We supply cooling parts to builders of workstations and 4U servers. They need an air cooler for processors in the SP3/TR4 socket, fitted by hand and serviced in the field.

1. Carry off 180 W continuously. With 35 °C air at the cooler, the processor's lid stays at or below 85 °C.
2. Air passes level through the cooler, parallel to the lid's short side, in line with the chassis airflow. One failed fan must not stop the air.
3. At most 140 mm high above the lid, and 135 mm long in the direction of the air, leads aside.
4. At most 950 g. Workstation boards stand upright, so the cooler also hangs sideways.
5. It sits on a 68 x 51 mm lid and covers all of it. It fastens to four M3.5 x 0.6 threaded posts. From the lid's centre, with x along the long side, they are at x = -53, y = ±32.6 and x = 51.5, y = ±23 mm. Their tops are 1.4 mm below the lid's.
6. Press on the lid with 250 to 400 N, whoever tightens it and without a torque tool. No mounting part may drop into the machine.
7. On some boards an expansion card stands close on the +x side. The fitter must be able to set the cooler's body at least 5 mm further from it.
8. Run from the board's four-pin PWM fan headers (12 V, pitch 2.54 mm), with speed following the PWM signal. Draw at most 0.3 A in all, also when starting or stalled.
9. Fans have a standard frame size and come off by hand, with under 30 N at each fastening.
10. Volume is 30,000 a year. This is a mid-priced product: cooling comes first, but it must sell against ordinary air coolers.
11. We have machining, presswork, soldering ovens and an assembly line. Regular suppliers do castings, forgings, extrusions, plastic and rubber mouldings, wire and spring work, electronics, plating, painting and bought cooling components.

---

**What 180 W asks for**

The lid may run 50 K above the incoming air, so the whole path from lid to air may have 0.28 K/W. At 12 l/s the air warms by 180 / (1.2 x 1005 x 0.012) = 12 K. That flow through the fins is an estimate. The rest of the 50 K is shared by fins, pipes, solder, plate and paste.

**Lifting the heat off the board**

A solid core is the simplest way up. In aluminium, a core of the lid's size and 100 mm high weighs 6.8 x 5.1 x 10 x 2.7 = 936 g, which all but uses up the 950 g before there is a single fin. Heat pipes do the same work at 30 g each. A flat cooler with its fan on top would blow at the board, across the chassis airflow. So the layout is a tower of level fins on upright pipes.

Six U-shaped pipes of 6 mm carry 180 / 6 = 30 W each, half up each leg. They are bought, sintered and sealed. They lie at a pitch of 6.5 mm, so the group is 38.5 mm wide over a 51 mm lid. Alternate pipes are shifted 3 mm to left and right. In line, the fin collars, 6.9 mm outside, would overlap; staggered, the legs are 8.8 mm apart.

The bend radius is 18 mm, three pipe diameters. It leaves 28 mm of each pipe straight in the base. A 12 mm radius would leave 40 mm but works the wall and wick harder. I take the gentler bend and let the copper plate spread the heat.

**Fins and the air between them**

There are 36 aluminium fins, 0.4 mm thick at a pitch of 2.35 mm. Each has about 50 cm² a side, so 36 x 2 x 50 cm² = 0.36 m². Laminar flow in the 1.95 mm gaps gives about 50 W/m²K, hence 180 / (0.36 x 50) = 10 K from fin to air. With the 12 K of air warming, about 28 K remains for the rest of the path.

A progressive die pierces the fins, draws the collars and folds the tabs that set the pitch. Each collar stops 0.08 mm short of the next fin, and solder wicks into that seam. A 2 mm hole beside each leg lets a needle lay paste down the whole stack. Nickel plating lets the solder wet the aluminium.

**Two 92 mm fans**

A 120 mm fan moves more air, but it must stand above the mounting screws, whose heads end about 28 mm above the lid: 28 + 120 = 148 mm, over the limit. A 92 x 25 mm fan fits, centred 76.5 mm above the lid. One fan would meet the length more easily, but its failure stops the air. One pushing and one pulling cover that case.

We need 60,000 fans a year, enough to carry our own moulds for frame and impeller, and the frame can then hold its pads and guide its lead. The motors are bought. Frame and impeller are glass-filled, flame-retardant PBT. The seven-bladed impeller is 86 mm across and runs 1.0 mm from the throat at its narrowest. The fan is designed for 78 m³/h free and 22 Pa at 2,000 rpm.

The winding has 50 ohms. Stalled on 12 V it would draw 0.24 A, and two fans 0.48 A. The driver board must therefore limit the current to 0.1 A a fan.

**A clamp that sets its own force**

With plain screws the force depends on the fitter's hand. Here each M3.5 screw has a shoulder that lands on the post, and a spring under its head sets the force. The spring has 1.2 mm wire, 6.4 mm mean diameter and four active coils, so its rate is 79,300 x 1.2⁴ / (8 x 6.4³ x 4) = 19.6 N/mm. With 1 mm of preload and 3 mm of stroke it gives 78 N, or 314 N from four. An error of 0.2 mm in post height changes that by 5 %.

A ring under the bracket keeps each screw captive. Off the socket, a step in the shank stops the screw at 3.8 mm, before the spring goes solid. When first set down, the cooler stands on its screw tips about 1.6 mm above the lid, so the screws are turned in rotation.

**Moving the tower away from a card**

Two steel brackets reach from the base cap to the posts. Each is held by two M3 screws in slots with three seats 3 mm apart, so the tower stands at 0, 3 or 6 mm. A plain slot would let it creep; here the necks between seats are 1.6 mm wide and a 3 mm screw cannot pass.

At 6 mm the longest bracket arm is 51.5 - 29 = 22.5 mm, and 80 N bends it with 1,800 Nmm. A flat strip 12 x 1.5 mm would see 1,800 / 4.5 = 400 MPa, above the 355 MPa yield of S355. With edges raised to 4 mm the section modulus is about 9.5 mm³ even at a seat, and the stress at most about 190 MPa.

The fins' left corners are cut back so that the 3 mm key still reaches the screws at full offset. Bays in the fins' front and rear edges let a key down to the bracket screws.

**Base**

The contact plate is copper, 76 x 56 x 4.5 mm, with ball-milled grooves. It runs 6 mm past the cap at its +x end. A plate as long as the cap, 70 mm, would leave 2 mm of the lid's end bare at 3 mm of offset, and 5 mm at 6 mm. The cap over the pipes is sawn from an aluminium extrusion that already has the grooves, then milled, drilled and tapped. It carries the brackets' force to the plate.

**Fans off by hand**

Two spring-wire clips hold each fan. Their ends pass through the outer corner holes and turn 4 mm behind the flange, and their middle drops behind a ledge in the fins. Ends that only hung in the holes would let a clip drop onto the board when its fan comes off. The turned end is 4 + 0.5 = 4.5 mm across and the hole 4.3 mm, so it comes out only when tilted. The two ends turn toward each other, so a tilt that frees one locks the other. Silicone pads on the corners sit between fan and fins. Steps 0.6 mm high on the fins, inside the pads, stop the fan from sliding sideways.

**Order of assembly**

1. Lay pipes and solder paste in the plate, add the cap, press on the fins and lay paste in their holes. Reflow in a fixture with the paste holes uppermost.
2. Skim the contact face, since soldering bows it, and plate it.
3. Make screws and springs captive in the brackets, then screw the brackets to the cap.
4. Press and glue each impeller on its motor and balance it. Solder on board and lead, and glue the motor into its frame.
5. Lay in the lead, stick on the hub cover, push on eight pads and set the fan on the tower. Thread in its two clips, one end at a time, and snap them behind their ledges.

**Check against the brief**

- Lid at 85 °C or less: to be tested, with the board flat and upright. The sum leaves 28 K for pipes, solder, plate and paste.
- Level air in line with the chassis: met. With one fan stopped the other still moves air; the temperature then is to be tested.
- Height: met, 125 mm to the pipe tips, of 140 mm. Length: met, 120.8 mm over the clips, of 135 mm.
- Mass: estimated at 865 g of the 950 g allowed, to be weighed. Upright, 8.5 N at under 80 mm tips it with 0.68 Nm; the clamp resists with 314 N x 25.5 mm = 8.0 Nm.
- Lid covered: met in all three seats. At 6 mm the plate still reaches 41 - 6 = 35 mm from the lid's centre, and the lid ends at 34 mm.
- Posts: met, the four M3.5 x 0.6 screws stand at x = -53, y = ±32.6 and x = 51.5, y = ±23 mm.
- Clamp force: 314 N nominal, for 250 to 400 N. The lower limit leaves 20 % for errors in the springs' rate and length and in all the heights; these tolerances have to be added up before release. Mounting screws, springs and rings captive: met. The fan clips hold on to their fans with ends 4.5 mm across behind 4.3 mm holes; that a loose clip stays there is to be tested. The M3 screws are loose while the offset is changed, so that is done outside the machine.
- Offset: met, 6 mm for fins and fans, where 5 mm is asked. The low bracket ends stay where the posts are.
- Current: 0.2 A of the 0.3 A allowed, once the driver board limits each fan to 0.1 A. Its circuit isn't in the model yet and has to be designed. The current and the PWM response are to be tested.
- Standard fans, off without tools: met. The opening force must stay under 30 N at each clip and is to be tested; each clip should pull with about 17 N.
- Price: not costed. Parts, moulds and assembly have to be priced at 30,000 a year and compared with ordinary air coolers.

Trade-offs I accept: the right-hand clip loops lie over two mounting screws, so the fans come off before the key goes in. The sideways steps reach the pads on just the outermost fins. Only 28 mm of each pipe lies straight under a 68 mm lid.

design.py (build123d, millimetres) builds the pieces and their assembly, and ends with product, the parts list, where each made piece names the folder of its shop programs. Its other words: bodies: what moves as one, the first standing still; joins: how the copies of a body hold; joints: a tree, each at 0 in the pose drawn; flexible: thin and springy; stops: copies that meet at the end of a range; springs: their two ends; cables: drawn only; order: each copy with the way it comes from, and how far; show: about six seconds of the product at work; stands: false if it is held, hung or bolted down; mounted: what a wall, door or bench holds; prop: only held or worked on; hosted: borne by the machine named in part_of; part_of: the larger machine; yearly: how many are made in a year; spec: the ratings, loads, sizes and flows of such a product; tools: tool points with their payload.

FILE: design.py
from functools import cache

from build123d import *


# Contact plate: covers the lid of an SP3/TR4 processor
FACE_Z = 3  # contact face above the screws' tips
BASE_L, PLATE_W, PLATE_T = 70, 56, 4.5
PLATE_TOP = FACE_Z + PLATE_T
LID_L, LID_W, LID_T = 68, 51, 1  # the processor's lid

# Heat pipes: six alike, shifted to left and right in turn
PIPE_D, PIPE_N, PIPE_PITCH, PIPE_SPAN, PIPE_SHIFT, PIPE_BEND = 6, 6, 6.5, 64, 3, 18
PIPE_Z, PIPE_TOP, TIP_H, TIP_D = 8, FACE_Z + 125, 7.5, 3.2
SOLDER = 0.05  # gap round a pipe
GROOVE_R = PIPE_D / 2 + SOLDER
PIPES = [(PIPE_SHIFT * (-1) ** i, (i - (PIPE_N - 1) / 2) * PIPE_PITCH) for i in range(PIPE_N)]
LEGS = [(x + side * PIPE_SPAN / 2, y) for x, y in PIPES for side in (-1, 1)]

# Base cap
CAP_W, CAP_Z, CAP_TOP, CAP_EDGE = 70, 6, 15, 1.5
REBATE_W, CAP_GROOVE_R = PLATE_W + 0.8, PIPE_D / 2 + 0.15  # room for the extrusion's tolerance
WINDOW_W, WINDOW_R = 42, 5.5
BRIDGE_L, BRIDGE_Z = PIPE_SPAN - 2 * (PIPE_BEND + PIPE_SHIFT), 9.5
BOLT_X, BOLT_Y, BOLT_D, BOLT_L = 25, 30.5, 3, 6
TAP_DEPTH, DRILL_D, DRILL_DEPTH = 6.5, 2.5, 7.5

# Fin stack
FIN_N, FIN_T, FIN_PITCH, FIN_TOP = 36, 0.4, 2.35, 118.5
FIN_X, FIN_Y, HORN_Y, HORN_W = 47.5, 32.5, 35.5, 0.7
TAB_X, TAB_FROM, TAB_TO = 46.3, 3.6, 12.6
NOTCH_X, LEDGE_Y, BARB = 44.5, 17.5, 0.7
BAY_X, BAY_Y = 30, 27.5  # the edge stands back from the fan
LOCK_FROM, LOCK_TO = 20.5, 23.5  # small tabs in the bay
KEY_ROOM, HORN_R = 2.4, 0.3
STOP_W, STOP_H, STOP_PLAY = 1.5, 0.6, 0.3  # a step inside each pad holds the fan both ways
COLLAR_SEAM = 0.08  # a collar ends short of the next fin, and the solder wicks in there
PASTE_D, PASTE_OFF = 2, 5.9  # a hole beside each collar for the solder paste's needle
PASTE_HOLES = [(x + PASTE_OFF, y) for x, y in LEGS]

# Brackets and sprung screws: SP3/TR4 socket, four M3.5 posts in a trapezoid
POSTS = [(-53, 32.6), (51.5, 23)]
SHEET, RIM_H, RIM_R = 1.5, 4, 0.8
BRACKET_LEFT, BRACKET_RIGHT, BRACKET_IN, BRACKET_OUT, BRACKET_R = -59, 57.5, 24, 36, 4
FLARE_LEFT, FLARE_RIGHT, EAR = -47, 43, 4.8
POST_HOLE, SEAT_D, OFFSETS = 4.6, 3.4, (0, 3, 6)  # the tower is offset by putting the bracket screws in another seat
THREAD_D, THREAD_PITCH, THREAD_L, SHANK_D, NECK_D = 3.5, 0.6, 4.6, 4.2, 5
HEAD_Z, HEAD_D, HEAD_H, KNURLS, KEY, KEY_DEPTH = 30, 7.6, 3.7, 30, 3, 2.5
RING_BORE, RING_D, RING_T = 3.2, 7, 0.6  # DIN 6799
SPRING_D, SPRING_WIRE, SPRING_COILS, SPRING_PRELOAD = 7.6, 1.2, 4, 1
STROKE, SPRING_FORCE = 3, 80  # until the shoulder lands on the socket's post; newtons a screw
TRAVEL = STROKE + 0.8  # off the socket, until the neck meets the bracket
SPRING_Z = CAP_TOP + SHEET
SPRING_L = HEAD_Z - SPRING_Z  # seated under the head without slack

# Fan frame: standard fan 92 x 25; z runs from the outlet to the inlet
FAN, FAN_T, FAN_R, FAN_HOLES, FAN_HOLE_D, FLANGE = 92, 25, 4.5, 82.5, 4.3, 4.5
FAN_Z = FIN_TOP - FIN_T / 2 - 16.5 * FIN_PITCH  # level with a gap between fins
BORE_R, RING_R, OUTLET_R, STEPS, STEP_W, STEP_H = 44, 46.3, 47, 3, 1.2, 1.6
RIB_R, RIB_W, RIB_Z = 47.6, 1.4, (9.5, 14, 18.5)
STRUT_H, STRUT_W, STRUT_OFF, STRUT_ANGLE, DUCT_W, DUCT_WALL = 3.5, 2.6, 14.7, 47, 4.6, 1
DISH_R, DISH_WALL = 16.5, 1.5
SEAT_OD, SEAT_TOP, TUBE_D, GLUE = 11, 5, 7, 0.15
SEAT_RIBS, SEAT_RIB_R, TUBE_FLAT = 3, 0.5, 3  # crush ribs centre the bearing tube in its glue, and a flat sets its angle
TIGHT = 0.1  # on the diameter, where a moulding grips the motor
LEAD_HOLE_R, LEAD_HOLE_W, LEAD_HOLE_L = 11, 3, 9
GRIP_AT, GRIP_R = (14, 23, 32, 41), 0.45  # ribs that pinch the lead in its groove
NOSE_U, NOSE_R = 10, 1.1  # the round end of the groove's wall, about which the lead turns in
GROOVE_W, GROOVE_H = DUCT_W - 2 * DUCT_WALL, STRUT_H - DUCT_WALL
EXIT_U, LIP_W, LIP_T, LIP_PROUD, LIP_SLIT = 45, 6, 1, 0.5, 1  # so far along its strut the lead turns out through the rim, under a lip
EXIT_X, EXIT_Y, _ = (Rot(Z=STRUT_ANGLE) * Pos(-EXIT_U, -STRUT_OFF)).position
PIT_R, PIT_DEPTH, PIT_ROWS, PIT_PITCH = 1.5, 0.2, ((17, 15, 11), (13, 18, 10)), 6  # dimples in the throat; a row of each quarter: z, first angle, count

# Corner pads
PAD_PROUD, PAD_T, PAD_H, PAD_IN, PAD_OUT, PAD_R, PAD_WALL, PAD_CUT = 1, 1.5, 6.2, 33.3, 46.5, 5, 1.3, 5.3
PAD_EDGE, PAD_INNER_EDGE = 0.7, 0.3
BOSS_D, BOSS_H, BOSS_CHAMFER = 6.2, 0.3, 0.4
PEGS, PEG_D, PEG_HEAD, PEG_HEAD_H = [(39.8, 35.6), (35.6, 39.8)], 2.6, 3.4, 1.4

# Impeller
BLADES, TIP_R, HUB_R, HUB_Z, HUB_TOP, HUB_WALL, HUB_EDGE = 7, 43, 16.2, 4.3, 24, 2, 1.5
LEADING, TRAILING = [(-6, 12), (-6.9, 27), (-13.9, 45)], [(4.2, 12), (11.6, 27), (5.7, 45)]  # arcs, seen along the axis
STATIONS = (13, 19, 25, 31, 37, 44)
LEAD_Z, TRAIL_Z, CAMBER, CORNER_R = 23, 6.9, 1.9, 2.5
LEAD_T, BLADE_T, TRAIL_T = 1.3, 2.6, 2.2  # along the axis
CHANNELS = [((-1.5, 41.3), (9, 36.5)), ((1.5, 41.6), (8.3, 38.5)), ((4.2, 41.7), (7.5, 40.2))]
CHANNEL_W, CHANNEL_DEPTH = 0.5, 0.25
BAND_H, PUTTY_R, PUTTY_H = 3, 15.2, 3  # a band that grips the motor's cup; a rebate for balancing putty
DIMPLE_AT, DIMPLE_D, DIMPLE_DEPTH, GATE_D, WELL_D = (9.5, -5.1), 2.4, 0.2, 1.6, 3

# Fan motor, driver board and lead
CUP_D, CUP_Z, CUP_WALL, MAGNET_BORE, SHAFT_D = 28, 8, 0.8, 23.6, 3
CUP_TOP = HUB_TOP - HUB_WALL
STATOR_D, STATOR_Z, STATOR_H, BOBBIN_D = 22.8, 11.5, 5, 9
COIL_OHMS = 50
PIN_D, PINS = 0.6, [(0, 7.5), (-7.5, 0), (7.5, 0)]
BOARD_D, BOARD_HOLE, BOARD_T = 27, 9.2, 0.8
LEAD_PADS, WIRE_HOLE = [(x, -LEAD_HOLE_R) for x in (-3, -1, 1, 3)], 0.8
COVER_D, COVER_T, CORE_D = 32, 0.2, 1
PLUG_W, PLUG_L, PLUG_H, PLUG_PITCH = 10.5, 12.7, 4.8, 2.54  # four-pin PWM fan plug for the header Molex 47053-1000; pin 1 (ground) lies toward +x

# Fan clip: half its centre line, from the foot behind the fan's flange, through the hole, to the finger loop
WIRE_D, WIRE_R = 1, 1.5
FAN_FACE = FIN_Y + FAN_T + 2 * PAD_PROUD
HOOK_X, HOOK_Y, HOOK_Z, HOOK_L, FOOT_L = 42, FAN_FACE + 0.4, 40.8, 6.8, 4  # with its wire the foot is wider than the hole
BEND_ROOM = 0.3  # the legs lie off the middle of their gaps, so that the bends clear the fins
ARM_X, KNEE_Z, LOOP_Z = 47.2, 7 * FIN_PITCH + BEND_ROOM, 3 * FIN_PITCH - BEND_ROOM
RUN = (45.5, LEDGE_Y - WIRE_D / 2)
CLIP_HALF = [(HOOK_X, HOOK_Y - HOOK_L, HOOK_Z - FOOT_L), (HOOK_X, HOOK_Y - HOOK_L, HOOK_Z), (HOOK_X, HOOK_Y, HOOK_Z), (ARM_X, HOOK_Y, HOOK_Z), (ARM_X, 43.5, HOOK_Z),
             (49.3, 41.5, KNEE_Z), (*RUN, KNEE_Z), (*RUN, LOOP_Z), (53.3, 22.8, LOOP_Z)]
CLIP_LINE = CLIP_HALF + [(x, y, -z) for x, y, z in reversed(CLIP_HALF)]

ON_FLOOR = (Align.CENTER, Align.CENTER, Align.MIN)
BOLTS = [(sx * BOLT_X, sy * BOLT_Y) for sy in (-1, 1) for sx in (-1, 1)]


def tube(outer, inner, z0, z1):
    with BuildPart(mode=Mode.PRIVATE) as ring:
        with BuildSketch(Plane.XY.offset(z0)):
            Circle(outer / 2)
            if inner:
                Circle(inner / 2, mode=Mode.SUBTRACT)
        extrude(amount=z1 - z0)
    return ring.part


def turned(points):
    """The solid of revolution about z of a profile of (r, z)."""
    with BuildPart(mode=Mode.PRIVATE) as solid:
        with BuildSketch(Plane.XZ):
            Polygon(*points, align=None)
        revolve(axis=Axis.Z)
    return solid.part


def make_contact_plate():
    with BuildPart() as plate:  # longer at its +x end, to cover the lid at full offset too
        with BuildSketch(Plane.YZ.offset(OFFSETS[-1] / 2)):
            with Locations((0, FACE_Z + PLATE_T / 2)):
                Rectangle(PLATE_W, PLATE_T)
            with Locations([(y, PIPE_Z) for _, y in PIPES]):
                Circle(GROOVE_R, mode=Mode.SUBTRACT)
        extrude(amount=(BASE_L + OFFSETS[-1]) / 2, both=True)
    return plate.part


def make_processor():
    return Pos(Z=FACE_Z - LID_T) * Box(LID_L, LID_W, LID_T, align=ON_FLOOR)  # only the top of its lid


def cap_section():
    with BuildSketch() as section:
        with Locations((0, (CAP_Z + CAP_TOP) / 2)):
            Rectangle(CAP_W, CAP_TOP - CAP_Z)
        fillet(section.vertices().group_by(Axis.Y)[-1], CAP_EDGE)
        Rectangle(REBATE_W, 2 * PLATE_TOP, mode=Mode.SUBTRACT)
        Rectangle(WINDOW_W, 2 * BRIDGE_Z, mode=Mode.SUBTRACT)
        with Locations([(y, PIPE_Z) for _, y in PIPES]):
            Circle(CAP_GROOVE_R, mode=Mode.SUBTRACT)
    return section.sketch


def make_base_cap():
    with BuildPart() as cap:
        extrude(Plane.YZ * cap_section(), amount=BASE_L / 2, both=True)
        with BuildSketch():
            with GridLocations(BRIDGE_L + BASE_L, 0, 2, 1):
                RectangleRounded(BASE_L, WINDOW_W, WINDOW_R)  # room for the pipes' bends
        extrude(amount=CAP_TOP, mode=Mode.SUBTRACT)
        with Locations([(x, y, CAP_TOP) for x, y in BOLTS]):
            Hole(BOLT_D / 2, TAP_DEPTH)
            Hole(DRILL_D / 2, DRILL_DEPTH)
    return cap.part


def make_heat_pipe():
    half, top = PIPE_SPAN / 2, PIPE_TOP - TIP_H - PIPE_Z
    with BuildPart() as tip:
        Cone(PIPE_D / 2, TIP_D / 2, TIP_H, align=ON_FLOOR)
        fillet(tip.edges().sort_by(Axis.Z)[-1], TIP_D / 2 - 0.2)
    with BuildPart() as pipe:
        with BuildLine(Plane.XZ):
            FilletPolyline((-half, top), (-half, 0), (half, 0), (half, top), radius=PIPE_BEND)
        with BuildSketch(Plane.XY.offset(top)):
            with Locations((-half, 0)):
                Circle(PIPE_D / 2)
        sweep()
        with Locations((-half, 0, top), (half, 0, top)):
            add(tip.part)
    return pipe.part


def fin_outline():
    """Corners as (x, y), or (x, y, radius) where a finger meets them."""
    side = [(NOTCH_X, TAB_FROM), (TAB_X, TAB_FROM), (TAB_X, TAB_TO), (NOTCH_X, TAB_TO), (NOTCH_X, LEDGE_Y),
            (TAB_X - 0.5, LEDGE_Y), (TAB_X + 0.1, LEDGE_Y - BARB), (TAB_X + 0.5, LEDGE_Y - BARB), (FIN_X, LEDGE_Y + 3)]  # hook for the fan clip
    horn = [(FIN_X, HORN_Y, HORN_R), (FIN_X - HORN_W, HORN_Y, HORN_R), (FIN_X - HORN_W, FIN_Y)]
    key_x, key_y = -POSTS[0][0] - OFFSETS[-1] - KEY_ROOM, POSTS[0][1] - KEY_ROOM
    relief = [(FIN_X, key_y, HORN_R), (key_x, key_y), (key_x, FIN_Y, HORN_R)]  # lets the key reach the left screws at full offset
    stop = PAD_IN - STOP_PLAY
    face = [(stop, FIN_Y), (stop, FIN_Y + STOP_H), (stop - STOP_W, FIN_Y + STOP_H, HORN_R), (BAY_X, BAY_Y)]
    half = side + horn + face + [(-x, *rest) for x, *rest in reversed(side + relief + face)]
    return half + [(x, -y, *radius) for x, y, *radius in reversed(half)]


def fin_tabs():
    """The straight edges from which a tab is folded down onto the next fin."""
    edges = [((TAB_X, TAB_FROM), (TAB_X, TAB_TO)), ((LOCK_FROM, BAY_Y), (LOCK_TO, BAY_Y))]
    return [[(sx * x, sy * y) for x, y in edge] for edge in edges for sx in (-1, 1) for sy in (-1, 1)]


def make_fin_stack():
    with BuildPart() as fin:
        with BuildSketch() as plate:
            Polygon(*[corner[:2] for corner in fin_outline()], align=None)
            fillet([plate.vertices().sort_by_distance(corner[:2])[0] for corner in fin_outline() if len(corner) == 3], HORN_R)
            with Locations(LEGS):
                Circle(GROOVE_R, mode=Mode.SUBTRACT)
            with Locations(PASTE_HOLES):
                Circle(PASTE_D / 2, mode=Mode.SUBTRACT)
        extrude(amount=FIN_T, dir=(0, 0, -1))
        with Locations(LEGS):  # collars, as thick as the strip although drawing thins them
            add(tube(2 * (GROOVE_R + FIN_T), 2 * GROOVE_R, COLLAR_SEAM - FIN_PITCH, 0))
        with BuildSketch():
            with GridLocations(2 * TAB_X - FIN_T, TAB_FROM + TAB_TO, 2, 2):  # tabs without their locks
                Rectangle(FIN_T, TAB_TO - TAB_FROM)
            with GridLocations(LOCK_FROM + LOCK_TO, 2 * BAY_Y - FIN_T, 2, 2):
                Rectangle(LOCK_TO - LOCK_FROM, FIN_T)
        extrude(amount=-FIN_PITCH)
    with BuildPart() as stack:
        with Locations([(0, 0, FIN_TOP - i * FIN_PITCH) for i in range(FIN_N)]):
            add(fin.part)
    return stack.part


def bracket_tray(inset, height):
    """The outside of the drawn tray, or with an inset its inside. The rim swings away from each screw."""
    with BuildPart() as tray:
        with BuildSketch(Plane.XY.offset(inset)) as plan:
            Polygon((BRACKET_LEFT, BRACKET_IN), (FLARE_RIGHT, BRACKET_IN), (FLARE_RIGHT + 4, BRACKET_IN - 7), (FLARE_RIGHT + 4, 4), (BRACKET_RIGHT, 4), (BRACKET_RIGHT, BRACKET_OUT),
                    (FLARE_LEFT, BRACKET_OUT), (FLARE_LEFT - 1.5, BRACKET_OUT + 14), (BRACKET_LEFT, BRACKET_OUT + 14), align=None)
            fillet(plan.vertices(), BRACKET_R)
            if inset:
                offset(amount=-inset)
        extrude(amount=height - inset)
        fillet(tray.edges().group_by(Axis.Z)[0], RIM_R + SHEET - inset)
    return tray.part


def bracket_plan():
    """The line to which the drawn tray is trimmed."""
    (xl, yl), (xr, yr) = POSTS
    return [(BRACKET_LEFT - 1, yr - EAR), (xr + 3, yr - EAR), (BRACKET_RIGHT + 1, yr - EAR + 4), (BRACKET_RIGHT + 1, yl + EAR), (xl - 2, yl + EAR), (BRACKET_LEFT - 1, yl + EAR - 5)]


def offset_slot(x):
    with BuildSketch() as slot:
        with Locations([(x - step, BOLT_Y) for step in OFFSETS]):
            Circle(SEAT_D / 2)
    return slot.sketch


@cache
def make_rear_bracket():
    with BuildPart() as bracket:
        add(bracket_tray(0, RIM_H))
        add(bracket_tray(SHEET, RIM_H), mode=Mode.SUBTRACT)
        with BuildSketch():
            Polygon(*bracket_plan(), align=None)
            with Locations(POSTS):
                Circle(POST_HOLE / 2, mode=Mode.SUBTRACT)
            add([offset_slot(-BOLT_X), offset_slot(BOLT_X)], mode=Mode.SUBTRACT)
        extrude(amount=RIM_H, mode=Mode.INTERSECT)
    return bracket.part


def make_front_bracket():
    return mirror(make_rear_bracket(), Plane.XZ)


def make_mounting_screw():
    groove, step = CAP_TOP - RING_T - 0.05, SPRING_Z + TRAVEL  # the neck guides the spring, and its step keeps it from going solid
    with BuildPart() as screw:
        with BuildSketch(Plane.XY.offset(HEAD_Z)):
            Circle(HEAD_D / 2)
            with PolarLocations(HEAD_D / 2, KNURLS):
                Rectangle(0.3, 0.3, rotation=45, mode=Mode.SUBTRACT)
        extrude(amount=HEAD_H)
        add(turned([(0, HEAD_Z), (HEAD_D / 2 - 0.4, HEAD_Z), (HEAD_D / 2 + 1.4, HEAD_Z + HEAD_H / 2), (HEAD_D / 2 - 0.5, HEAD_Z + HEAD_H), (0, HEAD_Z + HEAD_H)]), mode=Mode.INTERSECT)
        add(turned([(0, 0), (THREAD_D / 2 - 0.5, 0), (THREAD_D / 2, 0.5), (THREAD_D / 2, THREAD_L), (SHANK_D / 2, THREAD_L), (SHANK_D / 2, groove),
                    (RING_BORE / 2, groove), (RING_BORE / 2, CAP_TOP), (SHANK_D / 2, CAP_TOP), (SHANK_D / 2, step), (NECK_D / 2, step), (NECK_D / 2, HEAD_Z), (0, HEAD_Z)]))
        with BuildSketch(Plane.XY.offset(HEAD_Z + HEAD_H)):
            RegularPolygon(KEY / 2, 6, major_radius=False)
        extrude(amount=-KEY_DEPTH, mode=Mode.SUBTRACT)
    return screw.part


def make_spring():
    return tube(SPRING_D, SPRING_D - 2 * SPRING_WIRE, 0, SPRING_L)


def make_retaining_ring():
    with BuildPart() as ring:
        with BuildSketch():
            Circle(RING_D / 2)
            Circle(RING_BORE / 2, mode=Mode.SUBTRACT)
            Rectangle(RING_D, 0.85 * RING_BORE, align=(Align.MIN, Align.CENTER), mode=Mode.SUBTRACT)
        extrude(amount=RING_T)
    return ring.part


def make_bracket_screw():
    with BuildPart() as screw:  # ISO 4762 M3
        add(turned([(0, -BOLT_L), (BOLT_D / 2, -BOLT_L), (BOLT_D / 2, 0), (2.75, 0), (2.75, 2.7), (2.5, 3), (0, 3)]))
        with BuildSketch(Plane.XY.offset(3)):
            RegularPolygon(1.25, 6, major_radius=False)
        extrude(amount=-1.6, mode=Mode.SUBTRACT)
    return screw.part


def pad_outline(out, radius):
    with BuildSketch() as outline:
        Polygon((PAD_IN + PAD_CUT, PAD_IN), (out, PAD_IN), (out, out), (PAD_IN, out), (PAD_IN, PAD_IN + PAD_CUT), align=None)
        fillet(outline.vertices().sort_by_distance((FAN, FAN))[0], radius)
    return outline.sketch


@cache
def pad_shell():
    """Face and skirt of a pad, as they lie on a corner of the outlet flange."""
    with BuildPart() as shell:
        extrude(Pos(Z=-PAD_PROUD) * pad_outline(PAD_OUT, PAD_R), amount=PAD_H, dir=(0, 0, 1))
        with BuildSketch(Plane.XY.offset(PAD_T - PAD_PROUD)):
            RectangleRounded(2 * (PAD_OUT - PAD_WALL), 2 * (PAD_OUT - PAD_WALL), PAD_R - PAD_WALL)
        extrude(amount=PAD_H, mode=Mode.SUBTRACT)
    return shell.part


def make_corner_pad():
    with BuildPart() as pad:
        add(pad_shell())
        fillet(pad.edges().group_by(Axis.Z)[0].filter_by(lambda e: max(e.center().X, e.center().Y) > PAD_OUT - 2), PAD_EDGE)
        fillet(pad.edges().group_by(Axis.Z)[0].filter_by(lambda e: min(e.center().X, e.center().Y) < PAD_IN + PAD_CUT - 2), PAD_INNER_EDGE)
        with Locations((FAN_HOLES / 2, FAN_HOLES / 2)):
            Hole(BOSS_D / 2)
        with Locations(PEGS):
            add(turned([(0, 0), (PEG_D / 2, 0), (PEG_D / 2, FLANGE), (PEG_HEAD / 2, FLANGE), (PEG_HEAD / 2, FLANGE + 0.4), (PEG_D / 2 - 0.3, FLANGE + PEG_HEAD_H), (0, FLANGE + PEG_HEAD_H)]))
    return pad.part


CORNERS = [flip * Rot(Z=90 * i) for flip in (Location(), Pos(Z=FAN_T) * Rot(X=180)) for i in range(4)]


@cache
def air_way():
    """The bore: a flared outlet, a drafted throat and a stepped inlet, cut flat where they near the frame's sides."""
    profile = [(0, 0), (OUTLET_R, 0), (BORE_R, STRUT_H), (BORE_R + 0.2, FAN_T - STEPS * STEP_H)]
    for _ in range(STEPS):
        r, z = profile[-1]
        profile += [(r + STEP_W - 0.2, z + 0.3), (r + STEP_W, z + STEP_H)]
    with BuildPart() as way:
        for z, half in ((0, BORE_R + 0.3), (STRUT_H, BORE_R + 0.1), (FAN_T, BORE_R + 0.5)):
            with BuildSketch(Plane.XY.offset(z)):
                Rectangle(2 * half, 2 * half)
        loft(ruled=True)
        add(turned(profile + [(0, FAN_T)]), mode=Mode.INTERSECT)
    return way.part

@cache
def lead_duct():
    """The groove behind the wide strut, as far as the way out through the rim"""
    with BuildPart() as duct:
        with BuildSketch():
            with Locations(Rot(Z=STRUT_ANGLE) * Pos(0, -STRUT_OFF)):
                Rectangle(EXIT_U + GROOVE_W, GROOVE_W, align=(Align.MAX, Align.CENTER))
                with Locations([(-u, side * GROOVE_W / 2) for u in GRIP_AT for side in (-1, 1)]):
                    Circle(GRIP_R, mode=Mode.SUBTRACT)
                with Locations((-NOSE_U, GROOVE_W / 2 + NOSE_R)):
                    Rectangle(NOSE_U / 2, 2 * NOSE_R, align=(Align.MIN, Align.CENTER))
                    Circle(NOSE_R, mode=Mode.SUBTRACT)
            Rectangle(FAN, -2 * EXIT_Y, mode=Mode.INTERSECT)
        extrude(amount=GROOVE_H)
    return duct.part


def across_rim(x, width, z0, z1):
    """A block from the end of the lead's groove to the frame's side."""
    return Pos(x, EXIT_Y, z0) * Box(width, FAN / 2 + EXIT_Y, z1 - z0, align=(Align.CENTER, Align.MAX, Align.MIN), mode=Mode.PRIVATE)

def throat_pits():
    """The balls that leave the dimples, which are shallow enough to strip off the mould."""
    return [Rot(Z=90 * quarter + first + i * PIT_PITCH) * Pos(BORE_R + 0.1 + PIT_DEPTH - PIT_R, 0, z) * Rot(Z=180) * Sphere(PIT_R, mode=Mode.PRIVATE)
            for quarter in range(4) for z, first, count in PIT_ROWS for i in range(count)]


@cache
def waist():
    """The room between the flanges, round the ribbed ring."""
    ribs = [p for z in RIB_Z for p in ((RING_R, z - RIB_W / 2 - 0.3), (RIB_R, z - RIB_W / 2 + 0.3), (RIB_R, z + RIB_W / 2 - 0.3), (RING_R, z + RIB_W / 2 + 0.3))]
    return turned([(RING_R, FLANGE + 0.15), *ribs, (RING_R, FAN_T - FLANGE - 0.15), (70, FAN_T - FLANGE + 0.35), (70, FLANGE - 0.35)])


@cache
def corner_holes():
    with BuildPart() as holes:
        with BuildSketch(Plane.XY.offset(-PAD_PROUD)):
            with Locations((FAN_HOLES / 2, FAN_HOLES / 2)):
                Circle(FAN_HOLE_D / 2)
            with Locations(PEGS):
                Circle(PEG_D / 2)
        extrude(amount=PAD_PROUD + FLANGE + 0.5)
        with Locations((FAN_HOLES / 2, FAN_HOLES / 2, -BOSS_H)):
            Cone(FAN_HOLE_D / 2 + BOSS_CHAMFER, FAN_HOLE_D / 2, BOSS_CHAMFER, align=ON_FLOOR)
    return holes.part


@cache
def smooth_frame():
    with BuildPart() as spider:
        with BuildSketch(Plane.XY.offset(STRUT_H).rotated((0, 0, STRUT_ANGLE))):
            for i, width in enumerate((DUCT_W, STRUT_W, STRUT_W, STRUT_W)):
                with Locations(Rot(Z=90 * i) * Pos(0, -STRUT_OFF)):
                    Rectangle(FAN / 2 + 2, width, align=(Align.MAX, Align.CENTER))
        extrude(amount=-STRUT_H, taper=2)
        with BuildSketch(Plane.XY.offset(STRUT_H).rotated((0, 0, STRUT_ANGLE))):
            Polygon((-29, -STRUT_OFF), (-20, -STRUT_OFF), (-24.7, -7.2), (-29, -7.2), align=None)  # tab
        extrude(amount=-DISH_WALL)
        add(turned([(0, 0), (DISH_R - 0.1, 0), (DISH_R, STRUT_H), (SEAT_OD / 2, STRUT_H), (SEAT_OD / 2, SEAT_TOP), (0, SEAT_TOP)]))
        add(air_way(), mode=Mode.INTERSECT)
    with BuildPart() as frame:
        with BuildSketch():
            RectangleRounded(FAN, FAN, FAN_R)
        extrude(amount=FAN_T)
        add([waist(), air_way()], mode=Mode.SUBTRACT)
        add(spider.part)
        with Locations(CORNERS):
            add(pad_shell(), mode=Mode.SUBTRACT)
            add(Pos(FAN_HOLES / 2, FAN_HOLES / 2) * tube(BOSS_D, 0, -BOSS_H, PAD_T))
            add(corner_holes(), mode=Mode.SUBTRACT)
        add([tube(2 * (DISH_R - DISH_WALL), SEAT_OD, 0, STRUT_H - DISH_WALL), tube(TUBE_D + GLUE, 0, 0, SEAT_TOP), lead_duct()], mode=Mode.SUBTRACT)
        with BuildSketch():
            with PolarLocations((TUBE_D - TIGHT) / 2 + SEAT_RIB_R, SEAT_RIBS, -90):
                Circle(SEAT_RIB_R)
        extrude(amount=SEAT_TOP - 0.3)
        with Locations((0, TUBE_FLAT + GLUE / 2)):
            Box(TUBE_D / 2 + 1, 1, STRUT_H, align=(Align.CENTER, Align.MIN, Align.MIN))
        with BuildSketch():  # the slot under the board is open to the dish's edge, so that the motor goes in with its lead on
            with Locations((0, -LEAD_HOLE_R)):
                SlotOverall(LEAD_HOLE_L, LEAD_HOLE_W)
            with Locations((-LEAD_HOLE_L / 2, -LEAD_HOLE_R)):
                Rectangle(LEAD_HOLE_W, DISH_R - LEAD_HOLE_R + 1, align=(Align.MIN, Align.MAX))
        extrude(amount=STRUT_H, mode=Mode.SUBTRACT)
        add(across_rim(EXIT_X, LIP_W, -LIP_PROUD, 0))
        add(across_rim(EXIT_X, GROOVE_W, LIP_T - LIP_PROUD, GROOVE_H), mode=Mode.SUBTRACT)
        add(across_rim(EXIT_X - (GROOVE_W - LIP_SLIT) / 2, LIP_SLIT, -LIP_PROUD, GROOVE_H), mode=Mode.SUBTRACT)  # the cores go in one by one
    return frame.part


def make_fan_frame():
    with BuildPart() as frame:
        add(smooth_frame())
        add(throat_pits(), mode=Mode.SUBTRACT)
    return frame.part


@cache
def wing():
    """The cambered sections of one blade along y, a little longer than the blade."""
    crown = (LEAD_Z + TRAIL_Z) / 2 + CAMBER
    with BuildPart() as sections:
        for y in STATIONS:
            lead, trail = (Edge.make_three_point_arc(*arc).find_intersection_points(Axis((0, y, 0), (1, 0, 0)))[0].X for arc in (LEADING, TRAILING))
            with BuildSketch(Plane.XZ.offset(-y)):
                with BuildLine():
                    a, b, c = lead - 0.3, (lead + trail) / 2, trail + 0.3
                    back = ThreePointArc((a, LEAD_Z), (b, crown), (c, TRAIL_Z))
                    belly = ThreePointArc((a, LEAD_Z - LEAD_T), (b, crown - BLADE_T), (c, TRAIL_Z - TRAIL_T))
                    Line(back @ 0, belly @ 0)
                    Line(back @ 1, belly @ 1)
                make_face()
        loft()
    return sections.part


def under_wing():
    belly = wing().faces().sort_by(SortBy.AREA)[-2:].sort_by(Axis.Z)[0]
    return extrude(Pos(Z=LEAD_T / 2) * belly, amount=HUB_TOP, dir=(0, 0, -1), mode=Mode.PRIVATE)


def blade():
    back = wing().faces().sort_by(SortBy.AREA)[-2:].sort_by(Axis.Z)[1]
    with BuildPart() as channels:
        with BuildSketch():
            for a, b in CHANNELS:
                SlotArc(Edge.make_line(a, b), CHANNEL_W)
        extrude(amount=FAN_T, dir=(0, 0, 1))
        extrude(Pos(Z=-CHANNEL_DEPTH) * back, amount=1, dir=(0, 0, 1), mode=Mode.INTERSECT)
    with BuildPart() as one:
        with BuildSketch() as plan:
            with BuildLine():
                ThreePointArc(LEADING)
                ThreePointArc(TRAILING)
                Line(LEADING[0], TRAILING[0])
                Line(LEADING[2], TRAILING[2])
            make_face()
            Circle(TIP_R, mode=Mode.INTERSECT)
            fillet(plan.vertices().filter_by(lambda v: v.Y > TIP_R - 5), CORNER_R)
            Circle(HUB_R - 0.8, mode=Mode.SUBTRACT)
        extrude(amount=FAN_T, dir=(0, 0, 1))
        add(wing(), mode=Mode.INTERSECT)
        add(channels.part, mode=Mode.SUBTRACT)
    return one.part


def hub_bore():
    """The motor's cup is pressed into a straight band, up to the roof; glue fills the drafted part that leads it in."""
    seat, ledge = (CUP_D - TIGHT) / 2, HUB_Z + PUTTY_H
    return turned([(0, HUB_Z), (PUTTY_R, HUB_Z), (PUTTY_R - 0.1, ledge), (seat + 0.2, ledge), (seat, CUP_TOP - BAND_H), (seat, CUP_TOP), (0, CUP_TOP)])


def make_impeller():
    root = under_wing() & turned([(0, HUB_Z), (DISH_R + 0.1, HUB_Z), (DISH_R + 0.4, HUB_TOP), (0, HUB_TOP)])  # under a blade the hub's draft runs the other way
    with BuildPart() as impeller:
        add(turned([(0, HUB_Z), (DISH_R, HUB_Z), (HUB_R, HUB_TOP), (0, HUB_TOP)]))
        fillet(impeller.edges().sort_by(Axis.Z)[-1], HUB_EDGE)
        with PolarLocations(0, BLADES):
            add(root)
        with PolarLocations(0, BLADES):
            add(blade())
        add(hub_bore(), mode=Mode.SUBTRACT)
        with Locations((*DIMPLE_AT, HUB_TOP)):
            Hole(DIMPLE_D / 2, DIMPLE_DEPTH)
        add(tube(WELL_D, GATE_D, HUB_TOP - DIMPLE_DEPTH, HUB_TOP), mode=Mode.SUBTRACT)  # well round the gate
    return impeller.part


def make_motor_stator():
    with BuildPart() as stator:
        with BuildSketch(Plane.XY.offset(STATOR_Z)):
            Circle(STATOR_D / 2)
            Circle(STATOR_D / 2 - 1.5, mode=Mode.SUBTRACT)
            with PolarLocations(0, 2, 45, 180):
                Rectangle(STATOR_D + 1, 2, mode=Mode.SUBTRACT)
            with PolarLocations(0, 2, 0, 180):
                Rectangle(STATOR_D - 2, 3)
        extrude(amount=STATOR_H)  # four poles
        with Locations((0, 0, STATOR_Z + STATOR_H / 2)):
            with PolarLocations(7, 4):
                Box(4, 7, STATOR_H + 4)  # coils
        add([tube(TUBE_D, 0, 0.5, CUP_TOP - 2), tube(BOBBIN_D, 0, SEAT_TOP, STATOR_Z + STATOR_H)])
        with Locations((0, TUBE_FLAT)):
            Box(TUBE_D, 1, STRUT_H + 0.3, align=(Align.CENTER, Align.MIN, Align.MIN), mode=Mode.SUBTRACT)
        with Locations(PINS):
            add(tube(PIN_D, 0, SEAT_TOP - 0.8, STATOR_Z))
        add(tube(SHAFT_D + 0.06, 0, 2, CUP_TOP), mode=Mode.SUBTRACT)  # oil-film bearing, closed by its thrust pad
    return stator.part


def make_motor_rotor():
    inside = CUP_TOP - CUP_WALL
    return turned([(0, 2), (SHAFT_D / 2, 2), (SHAFT_D / 2, inside), (CUP_D / 2 - CUP_WALL, inside), (CUP_D / 2 - CUP_WALL, inside - 2), (MAGNET_BORE / 2, inside - 2),
                   (MAGNET_BORE / 2, CUP_Z), (CUP_D / 2, CUP_Z), (CUP_D / 2, CUP_TOP - 0.5), (CUP_D / 2 - 0.5, CUP_TOP), (0, CUP_TOP)])  # shaft, cup and ring magnet


def make_driver_board():
    with BuildPart() as board:
        add(tube(BOARD_D, BOARD_HOLE, 0, BOARD_T))
        with Locations(PINS):
            Hole(PIN_D / 2 + 0.1)
        with Locations(LEAD_PADS):
            Hole(WIRE_HOLE / 2)
    return board.part


def make_hub_cover():
    return tube(COVER_D, 0, -COVER_T, 0)


def make_fan_plug():
    with BuildPart() as plug:
        Box(PLUG_W, PLUG_L, PLUG_H, align=ON_FLOOR)
        with BuildSketch(Plane.XZ.offset(-PLUG_L / 2)):
            with Locations((0, PLUG_H / 2)), GridLocations(PLUG_PITCH, 0, 4, 1):
                Rectangle(1, 1)
        extrude(amount=7, mode=Mode.SUBTRACT)
        with Locations([(x * PLUG_PITCH, 0, PLUG_H) for x in (1.8, -0.8)]):
            Box(0.9, PLUG_L, 0.9, align=ON_FLOOR)  # key ribs beside pins 1 and 3
    return plug.part


def make_fan_clip():
    with BuildPart() as clip:
        with BuildLine() as line:
            FilletPolyline(*CLIP_LINE, radius=WIRE_R)
        with BuildSketch(Plane(CLIP_LINE[0], z_dir=(0, 0, 1))):
            Circle(WIRE_D / 2)
        sweep(path=line.wire())
    return clip.part


FAN_Y = (-FIN_Y - PAD_PROUD, FIN_Y + PAD_PROUD + FAN_T)  # outlet faces: both fans blow toward +y
FANS = [Pos(0, y, FAN_Z) * Rot(X=90) for y in FAN_Y]
SCREWS = [(x, side * y) for side in (-1, 1) for x, y in POSTS]
CLIPS = [Pos(Z=FAN_Z) * Rot(x, y, 0) for x in (180, 0) for y in (0, 180)]
PLUGS = [(-76, 80), (-64, 86)]
LEAD_LOOPS = [[((-24, -32, 32), (-1, 0.6, 0.1)), ((-50, -21, 34), (-1, 0.4, 0.1)), ((-62, 15, 46), (-0.2, 1, 0))],
              [((-23, 60, 32), (-0.7, 1, 0.2)), ((-32, 66, 42), (-0.3, 0.1, 1)), ((-49, 68, 76), (-1, 0, 0))]]

if __name__ == "__main__":
    pipe, screw, spring, ring, bolt = make_heat_pipe(), make_mounting_screw(), make_spring(), make_retaining_ring(), make_bracket_screw()
    frame, impeller, pad, clip = make_fan_frame(), make_impeller(), make_corner_pad(), make_fan_clip()
    stator, rotor, board, cover, plug = make_motor_stator(), make_motor_rotor(), make_driver_board(), make_hub_cover(), make_fan_plug()
    assembly = Compound(children=[
        make_contact_plate(),  # Contact plate-1
        make_base_cap(),  # Base cap-1
        *[Pos(x, y, PIPE_Z) * pipe for x, y in PIPES],  # Heat pipe
        make_fin_stack(),  # Fin stack-1
        Pos(Z=CAP_TOP) * make_front_bracket(),  # Front bracket-1
        Pos(Z=CAP_TOP) * make_rear_bracket(),  # Rear bracket-1
        *[Pos(x, y, SPRING_Z) * bolt for x, y in BOLTS],  # Bracket screw
        *[Pos(x, y) * screw for x, y in SCREWS],  # Mounting screw
        *[Pos(x, y, SPRING_Z) * spring for x, y in SCREWS],  # Spring
        *[Pos(x, y, CAP_TOP - RING_T) * Rot(Z=90) * ring for x, y in SCREWS],  # Retaining ring
        *[fan * frame for fan in FANS],  # Fan frame
        *[fan * stator for fan in FANS],  # Motor stator
        *[fan * rotor for fan in FANS],  # Motor rotor
        *[fan * Pos(Z=SEAT_TOP) * board for fan in FANS],  # Driver board
        *[fan * impeller for fan in FANS],  # Impeller
        *[fan * cover for fan in FANS],  # Hub cover
        *[fan * corner * pad for fan in FANS for corner in CORNERS],  # Corner pad
        *[place * clip for place in CLIPS],  # Fan clip
        *[Pos(x, y) * plug for x, y in PLUGS],  # Fan plug
        make_processor(),  # Processor-1
    ])


def copies(name, first, last):
    return [f"{name}-{i}" for i in range(first, last + 1)]


def fan_steps(n):
    """Builds fan n aside. The impeller is pressed on over an anvil under the cup's rim; the lead is soldered to the loose board."""
    pads = copies("Corner pad", 8 * n - 7, 8 * n)
    motor = [{"put": [f"Motor stator-{n}", f"Motor rotor-{n}"]}, {"put": [f"Impeller-{n}"], "from": [0, -1, 0], "travel": 30},
             {"put": [f"Driver board-{n}", f"Fan plug-{n}"], "from": [0, 1, 0], "travel": 10}]
    return [{"put": [f"Fan frame-{n}"]}, {"group": f"motor {n}", "steps": motor}, {"put": [f"@motor {n}"], "from": [0, -1, 0], "travel": 30},
            {"put": [f"Hub cover-{n}"], "from": [0, 1, 0], "travel": 10},
            {"put": pads[:4], "from": [0, 1, 0], "travel": 10}, {"put": pads[4:], "from": [0, -1, 0], "travel": 10}]


def bracket_steps(name, n):
    """Makes screws n and n + 1 captive in their bracket."""
    return [{"put": [name]}, {"put": copies("Spring", n, n + 1), "from": [0, 0, 1], "travel": 10},
            {"put": copies("Mounting screw", n, n + 1), "from": [0, 0, 1], "travel": 35}, {"put": copies("Retaining ring", n, n + 1), "from": [0, -1, 0], "travel": 10}]


def lead(n, core):
    """One of the four cores of fan n: from its pad along the wide strut, round the tower's left side and down to the plug"""
    duct = [(FANS[n] * Rot(Z=STRUT_ANGLE) * Pos(-u, -STRUT_OFF, CORE_D + 0.2)).position for u in (NOSE_U, 26, 42)]
    out = (FANS[n] * Pos(EXIT_X, -FAN / 2, GROOVE_H - CORE_D)).position
    x, y = PLUGS[n]
    bundle = [*[(p, duct[1] - duct[0]) for p in duct], (out, (0, 0, -1)), *LEAD_LOOPS[n], ((x, y - 20, 28), (0, 0, -1)), ((x, y - 20, 14), (0, 0, -1))]
    points, across = [((FANS[n] * Pos(*LEAD_PADS[core], SEAT_TOP)).position, (0, 1, 0))], Vector(0, 1, 0)
    for middle, way in bundle:
        way = Vector(way).normalized()
        across = (across - way * across.dot(way)).normalized()
        points.append((Vector(middle) + across.rotate(Axis((0, 0, 0), way), 45 + 90 * core) * 0.72 * CORE_D, way))
    points.append(((x + (1.5 - core) * PLUG_PITCH, y - PLUG_L / 2, PLUG_H / 2), (0, 1, 0)))
    return {"d": CORE_D, "finish": "black rubber", "through": [["sink", list(p), list(way)] for p, way in points]}


MOTOR = f"fan motor 12 V 1.2 W, single phase, winding {COIL_OHMS} ohms, outer rotor 28 x 22, 2000 rpm, 46 CFM 22 Pa"  # flow and pressure are those of the whole fan
BROWN, BEIGE = "#7d4034", "#e9cfb0"
product = {
    "name": "Tower CPU air cooler with two 92 mm fans",
    "yearly": 30000,
    "part_of": "workstation or 4U server with an SP3/TR4 socket",
    "pieces": {
        "Contact plate": {"folder": "contact_plate", "material": "copper", "finish": "nickel"},
        "Base cap": {"folder": "base_cap", "material": "aluminium 6063-T6", "finish": "nickel"},
        "Heat pipe": {"bought": "heat pipe 6 x 290, sintered wick, bent to a U", "material": "copper", "finish": "nickel", "grams": 30},
        "Fin stack": {"folder": "fin_stack", "material": "aluminium 1050-H14", "finish": "nickel"},
        "Front bracket": {"folder": "front_bracket", "material": "structural steel S355", "finish": "nickel"},
        "Rear bracket": {"folder": "rear_bracket", "material": "structural steel S355", "finish": "nickel"},
        "Bracket screw": {"bought": "ISO4762 M3x6", "finish": "nickel"},
        "Mounting screw": {"bought": "captive shoulder screw M3.5, shoulder 4.2 x 25", "material": "steel", "finish": "nickel", "grams": 4.5, "hosted": True,
                           "threads": [{"male": True, "d": THREAD_D, "pitch": THREAD_PITCH, "from": [0, 0, THREAD_L], "to": [0, 0, 0]}]},
        "Spring": {"folder": "spring", "material": "spring steel", "finish": "blackened steel"},
        "Retaining ring": {"bought": "DIN6799 3.2", "finish": "nickel"},
        "Fan frame": {"folder": "fan_frame", "material": "PBT-GF30 V0", "finish": f"{BEIGE} plastic"},
        "Motor stator": {"bought": MOTOR, "material": "steel and copper", "finish": "copper", "grams": 16},
        "Motor rotor": {"bought": MOTOR, "material": "steel and ferrite", "finish": "steel", "grams": 16},
        "Driver board": {"folder": "driver_board", "material": "FR4", "finish": "green plastic"},
        "Impeller": {"folder": "impeller", "material": "PBT-GF30 V0", "finish": f"{BROWN} plastic"},
        "Hub cover": {"folder": "hub_cover", "material": "PET", "finish": f"{BROWN} plastic"},
        "Corner pad": {"folder": "corner_pad", "material": "silicone", "finish": f"{BROWN} plastic"},
        "Fan clip": {"folder": "fan_clip", "material": "stainless spring steel 301", "finish": "stainless steel", "flexible": True},
        "Fan plug": {"bought": "four-pin PWM fan plug, pitch 2.54, on its lead", "material": "PA6", "finish": "black plastic", "grams": 1},
        "Processor": {"bought": "SP3/TR4 processor 180 W", "material": "copper", "finish": "nickel", "prop": True},
    },
    "bodies": {"sink": ["Contact plate-1"],
               **{f"rotor {n}": [f"Impeller-{n}", f"Motor rotor-{n}"] for n in (1, 2)},
               **{f"screw {n}": [f"Mounting screw-{n}", f"Retaining ring-{n}"] for n in range(1, 5)}},
    "joins": [["Contact plate-1", "Processor-1", "rests"], ["Contact plate-1", "Base cap-1", "solder"],
              *[[pipe, other, "solder"] for pipe in copies("Heat pipe", 1, PIPE_N) for other in ("Contact plate-1", "Base cap-1", "Fin stack-1")],
              *[[f"{a}-{n}", f"{b}-{n}", how] for n in (1, 2) for a, b, how in (
                  ("Motor stator", "Fan frame", "glue"), ("Driver board", "Motor stator", "solder"), ("Impeller", "Motor rotor", "press"), ("Impeller", "Motor rotor", "glue"), ("Hub cover", "Fan frame", "glue"))],
              *[[f"Corner pad-{i + 1}", f"Fan frame-{i // 8 + 1}", "snap"] for i in range(16)],
              # a clip snaps behind the fins' barbs, and its sprung hooks, in the fan's holes, draw the fan onto the fins
              *[[clip, "Fin stack-1", "snap"] for clip in copies("Fan clip", 1, 4)]],
    "joints": [*[{"name": f"fan {n}", "type": "hinge", "on": "sink", "moves": f"rotor {n}", "at": [0, y, FAN_Z], "axis": [0, -1, 0]} for n, y in enumerate(FAN_Y, 1)],
               # each screw turns down into the socket's post; only its stroke is a joint
               *[{"name": f"tighten {n}", "type": "slide", "on": "sink", "moves": f"screw {n}", "at": [x, y, CAP_TOP], "axis": [0, 0, -1], "range": [0, TRAVEL]}
                 for n, (x, y) in enumerate(SCREWS, 1)]],
    "stops": [{"joint": f"tighten {n}", "at": at, "between": [f"{piece}-{n}", "Front bracket-1" if n < 3 else "Rear bracket-1"]}
              for n in range(1, 5) for at, piece in ((0, "Retaining ring"), (TRAVEL, "Mounting screw"))],
    "springs": [{"copy": f"Spring-{n}", "from": ["sink", [x, y, SPRING_Z]], "to": [f"screw {n}", [x, y, HEAD_Z]]} for n, (x, y) in enumerate(SCREWS, 1)],
    "cables": [lead(n, core) for n in range(2) for core in range(4)],
    "order": [{"put": ["Contact plate-1"]},
              {"put": copies("Heat pipe", 1, PIPE_N), "from": [0, 0, 1], "travel": 10},
              {"put": ["Base cap-1"], "from": [0, 0, 1], "travel": 130},
              {"put": ["Fin stack-1"], "from": [0, 0, 1], "travel": 100},
              {"group": "front mount", "steps": bracket_steps("Front bracket-1", 1)}, {"put": ["@front mount"], "from": [0, -1, 0], "travel": 30},
              {"group": "rear mount", "steps": bracket_steps("Rear bracket-1", 3)}, {"put": ["@rear mount"], "from": [0, 1, 0], "travel": 30},
              {"put": copies("Bracket screw", 1, 4), "from": [0, 0, 1], "travel": 10},
              {"group": "front fan", "steps": fan_steps(1)}, {"put": ["@front fan"], "from": [0, -1, 0], "travel": 30},
              {"group": "rear fan", "steps": fan_steps(2)}, {"put": ["@rear fan"], "from": [0, 1, 0], "travel": 30},
              {"put": ["Fan clip-1", "Fan clip-3"], "from": [1, 0, 0], "travel": 15},
              {"put": ["Fan clip-2", "Fan clip-4"], "from": [-1, 0, 0], "travel": 15},
              {"put": ["Processor-1"], "from": [0, 0, -1], "travel": 10}],

    "show": [{"move": {"tighten 1": STROKE, "tighten 4": STROKE}, "seconds": 0.8}, {"move": {"tighten 2": STROKE, "tighten 3": STROKE}, "seconds": 0.8},
             {"move": {"fan 1": 1800, "fan 2": 1800}, "seconds": 4.5, "steady": True}],
    "stands": False,
    "mounted": ["Processor-1", *copies("Mounting screw", 1, 4)],

    "spec": {"volts": 12, "watts": 2.4, "grams": 865, "mates": [["Fan frame-1", "fan 92"], ["Mounting screw-1", "M3.5x0.6"]],
             "air": {"in": [0, -1, 0], "watts": 180, "rise": 13},
             "loads": [{"on": "Front bracket-1" if y < 0 else "Rear bracket-1", "newtons": SPRING_FORCE, "way": [0, 0, -1], "at": [x, y, SPRING_Z]} for x, y in SCREWS],
             # the host is off; the clips lie over two of the screws, so they and the fans come off first
             "swap": {"pull": [0, 0, 1], "grip": "Fin stack-1", "tools": True, "undo": copies("Fan clip", 1, 4) + copies("Mounting screw", 1, 4)}},
}
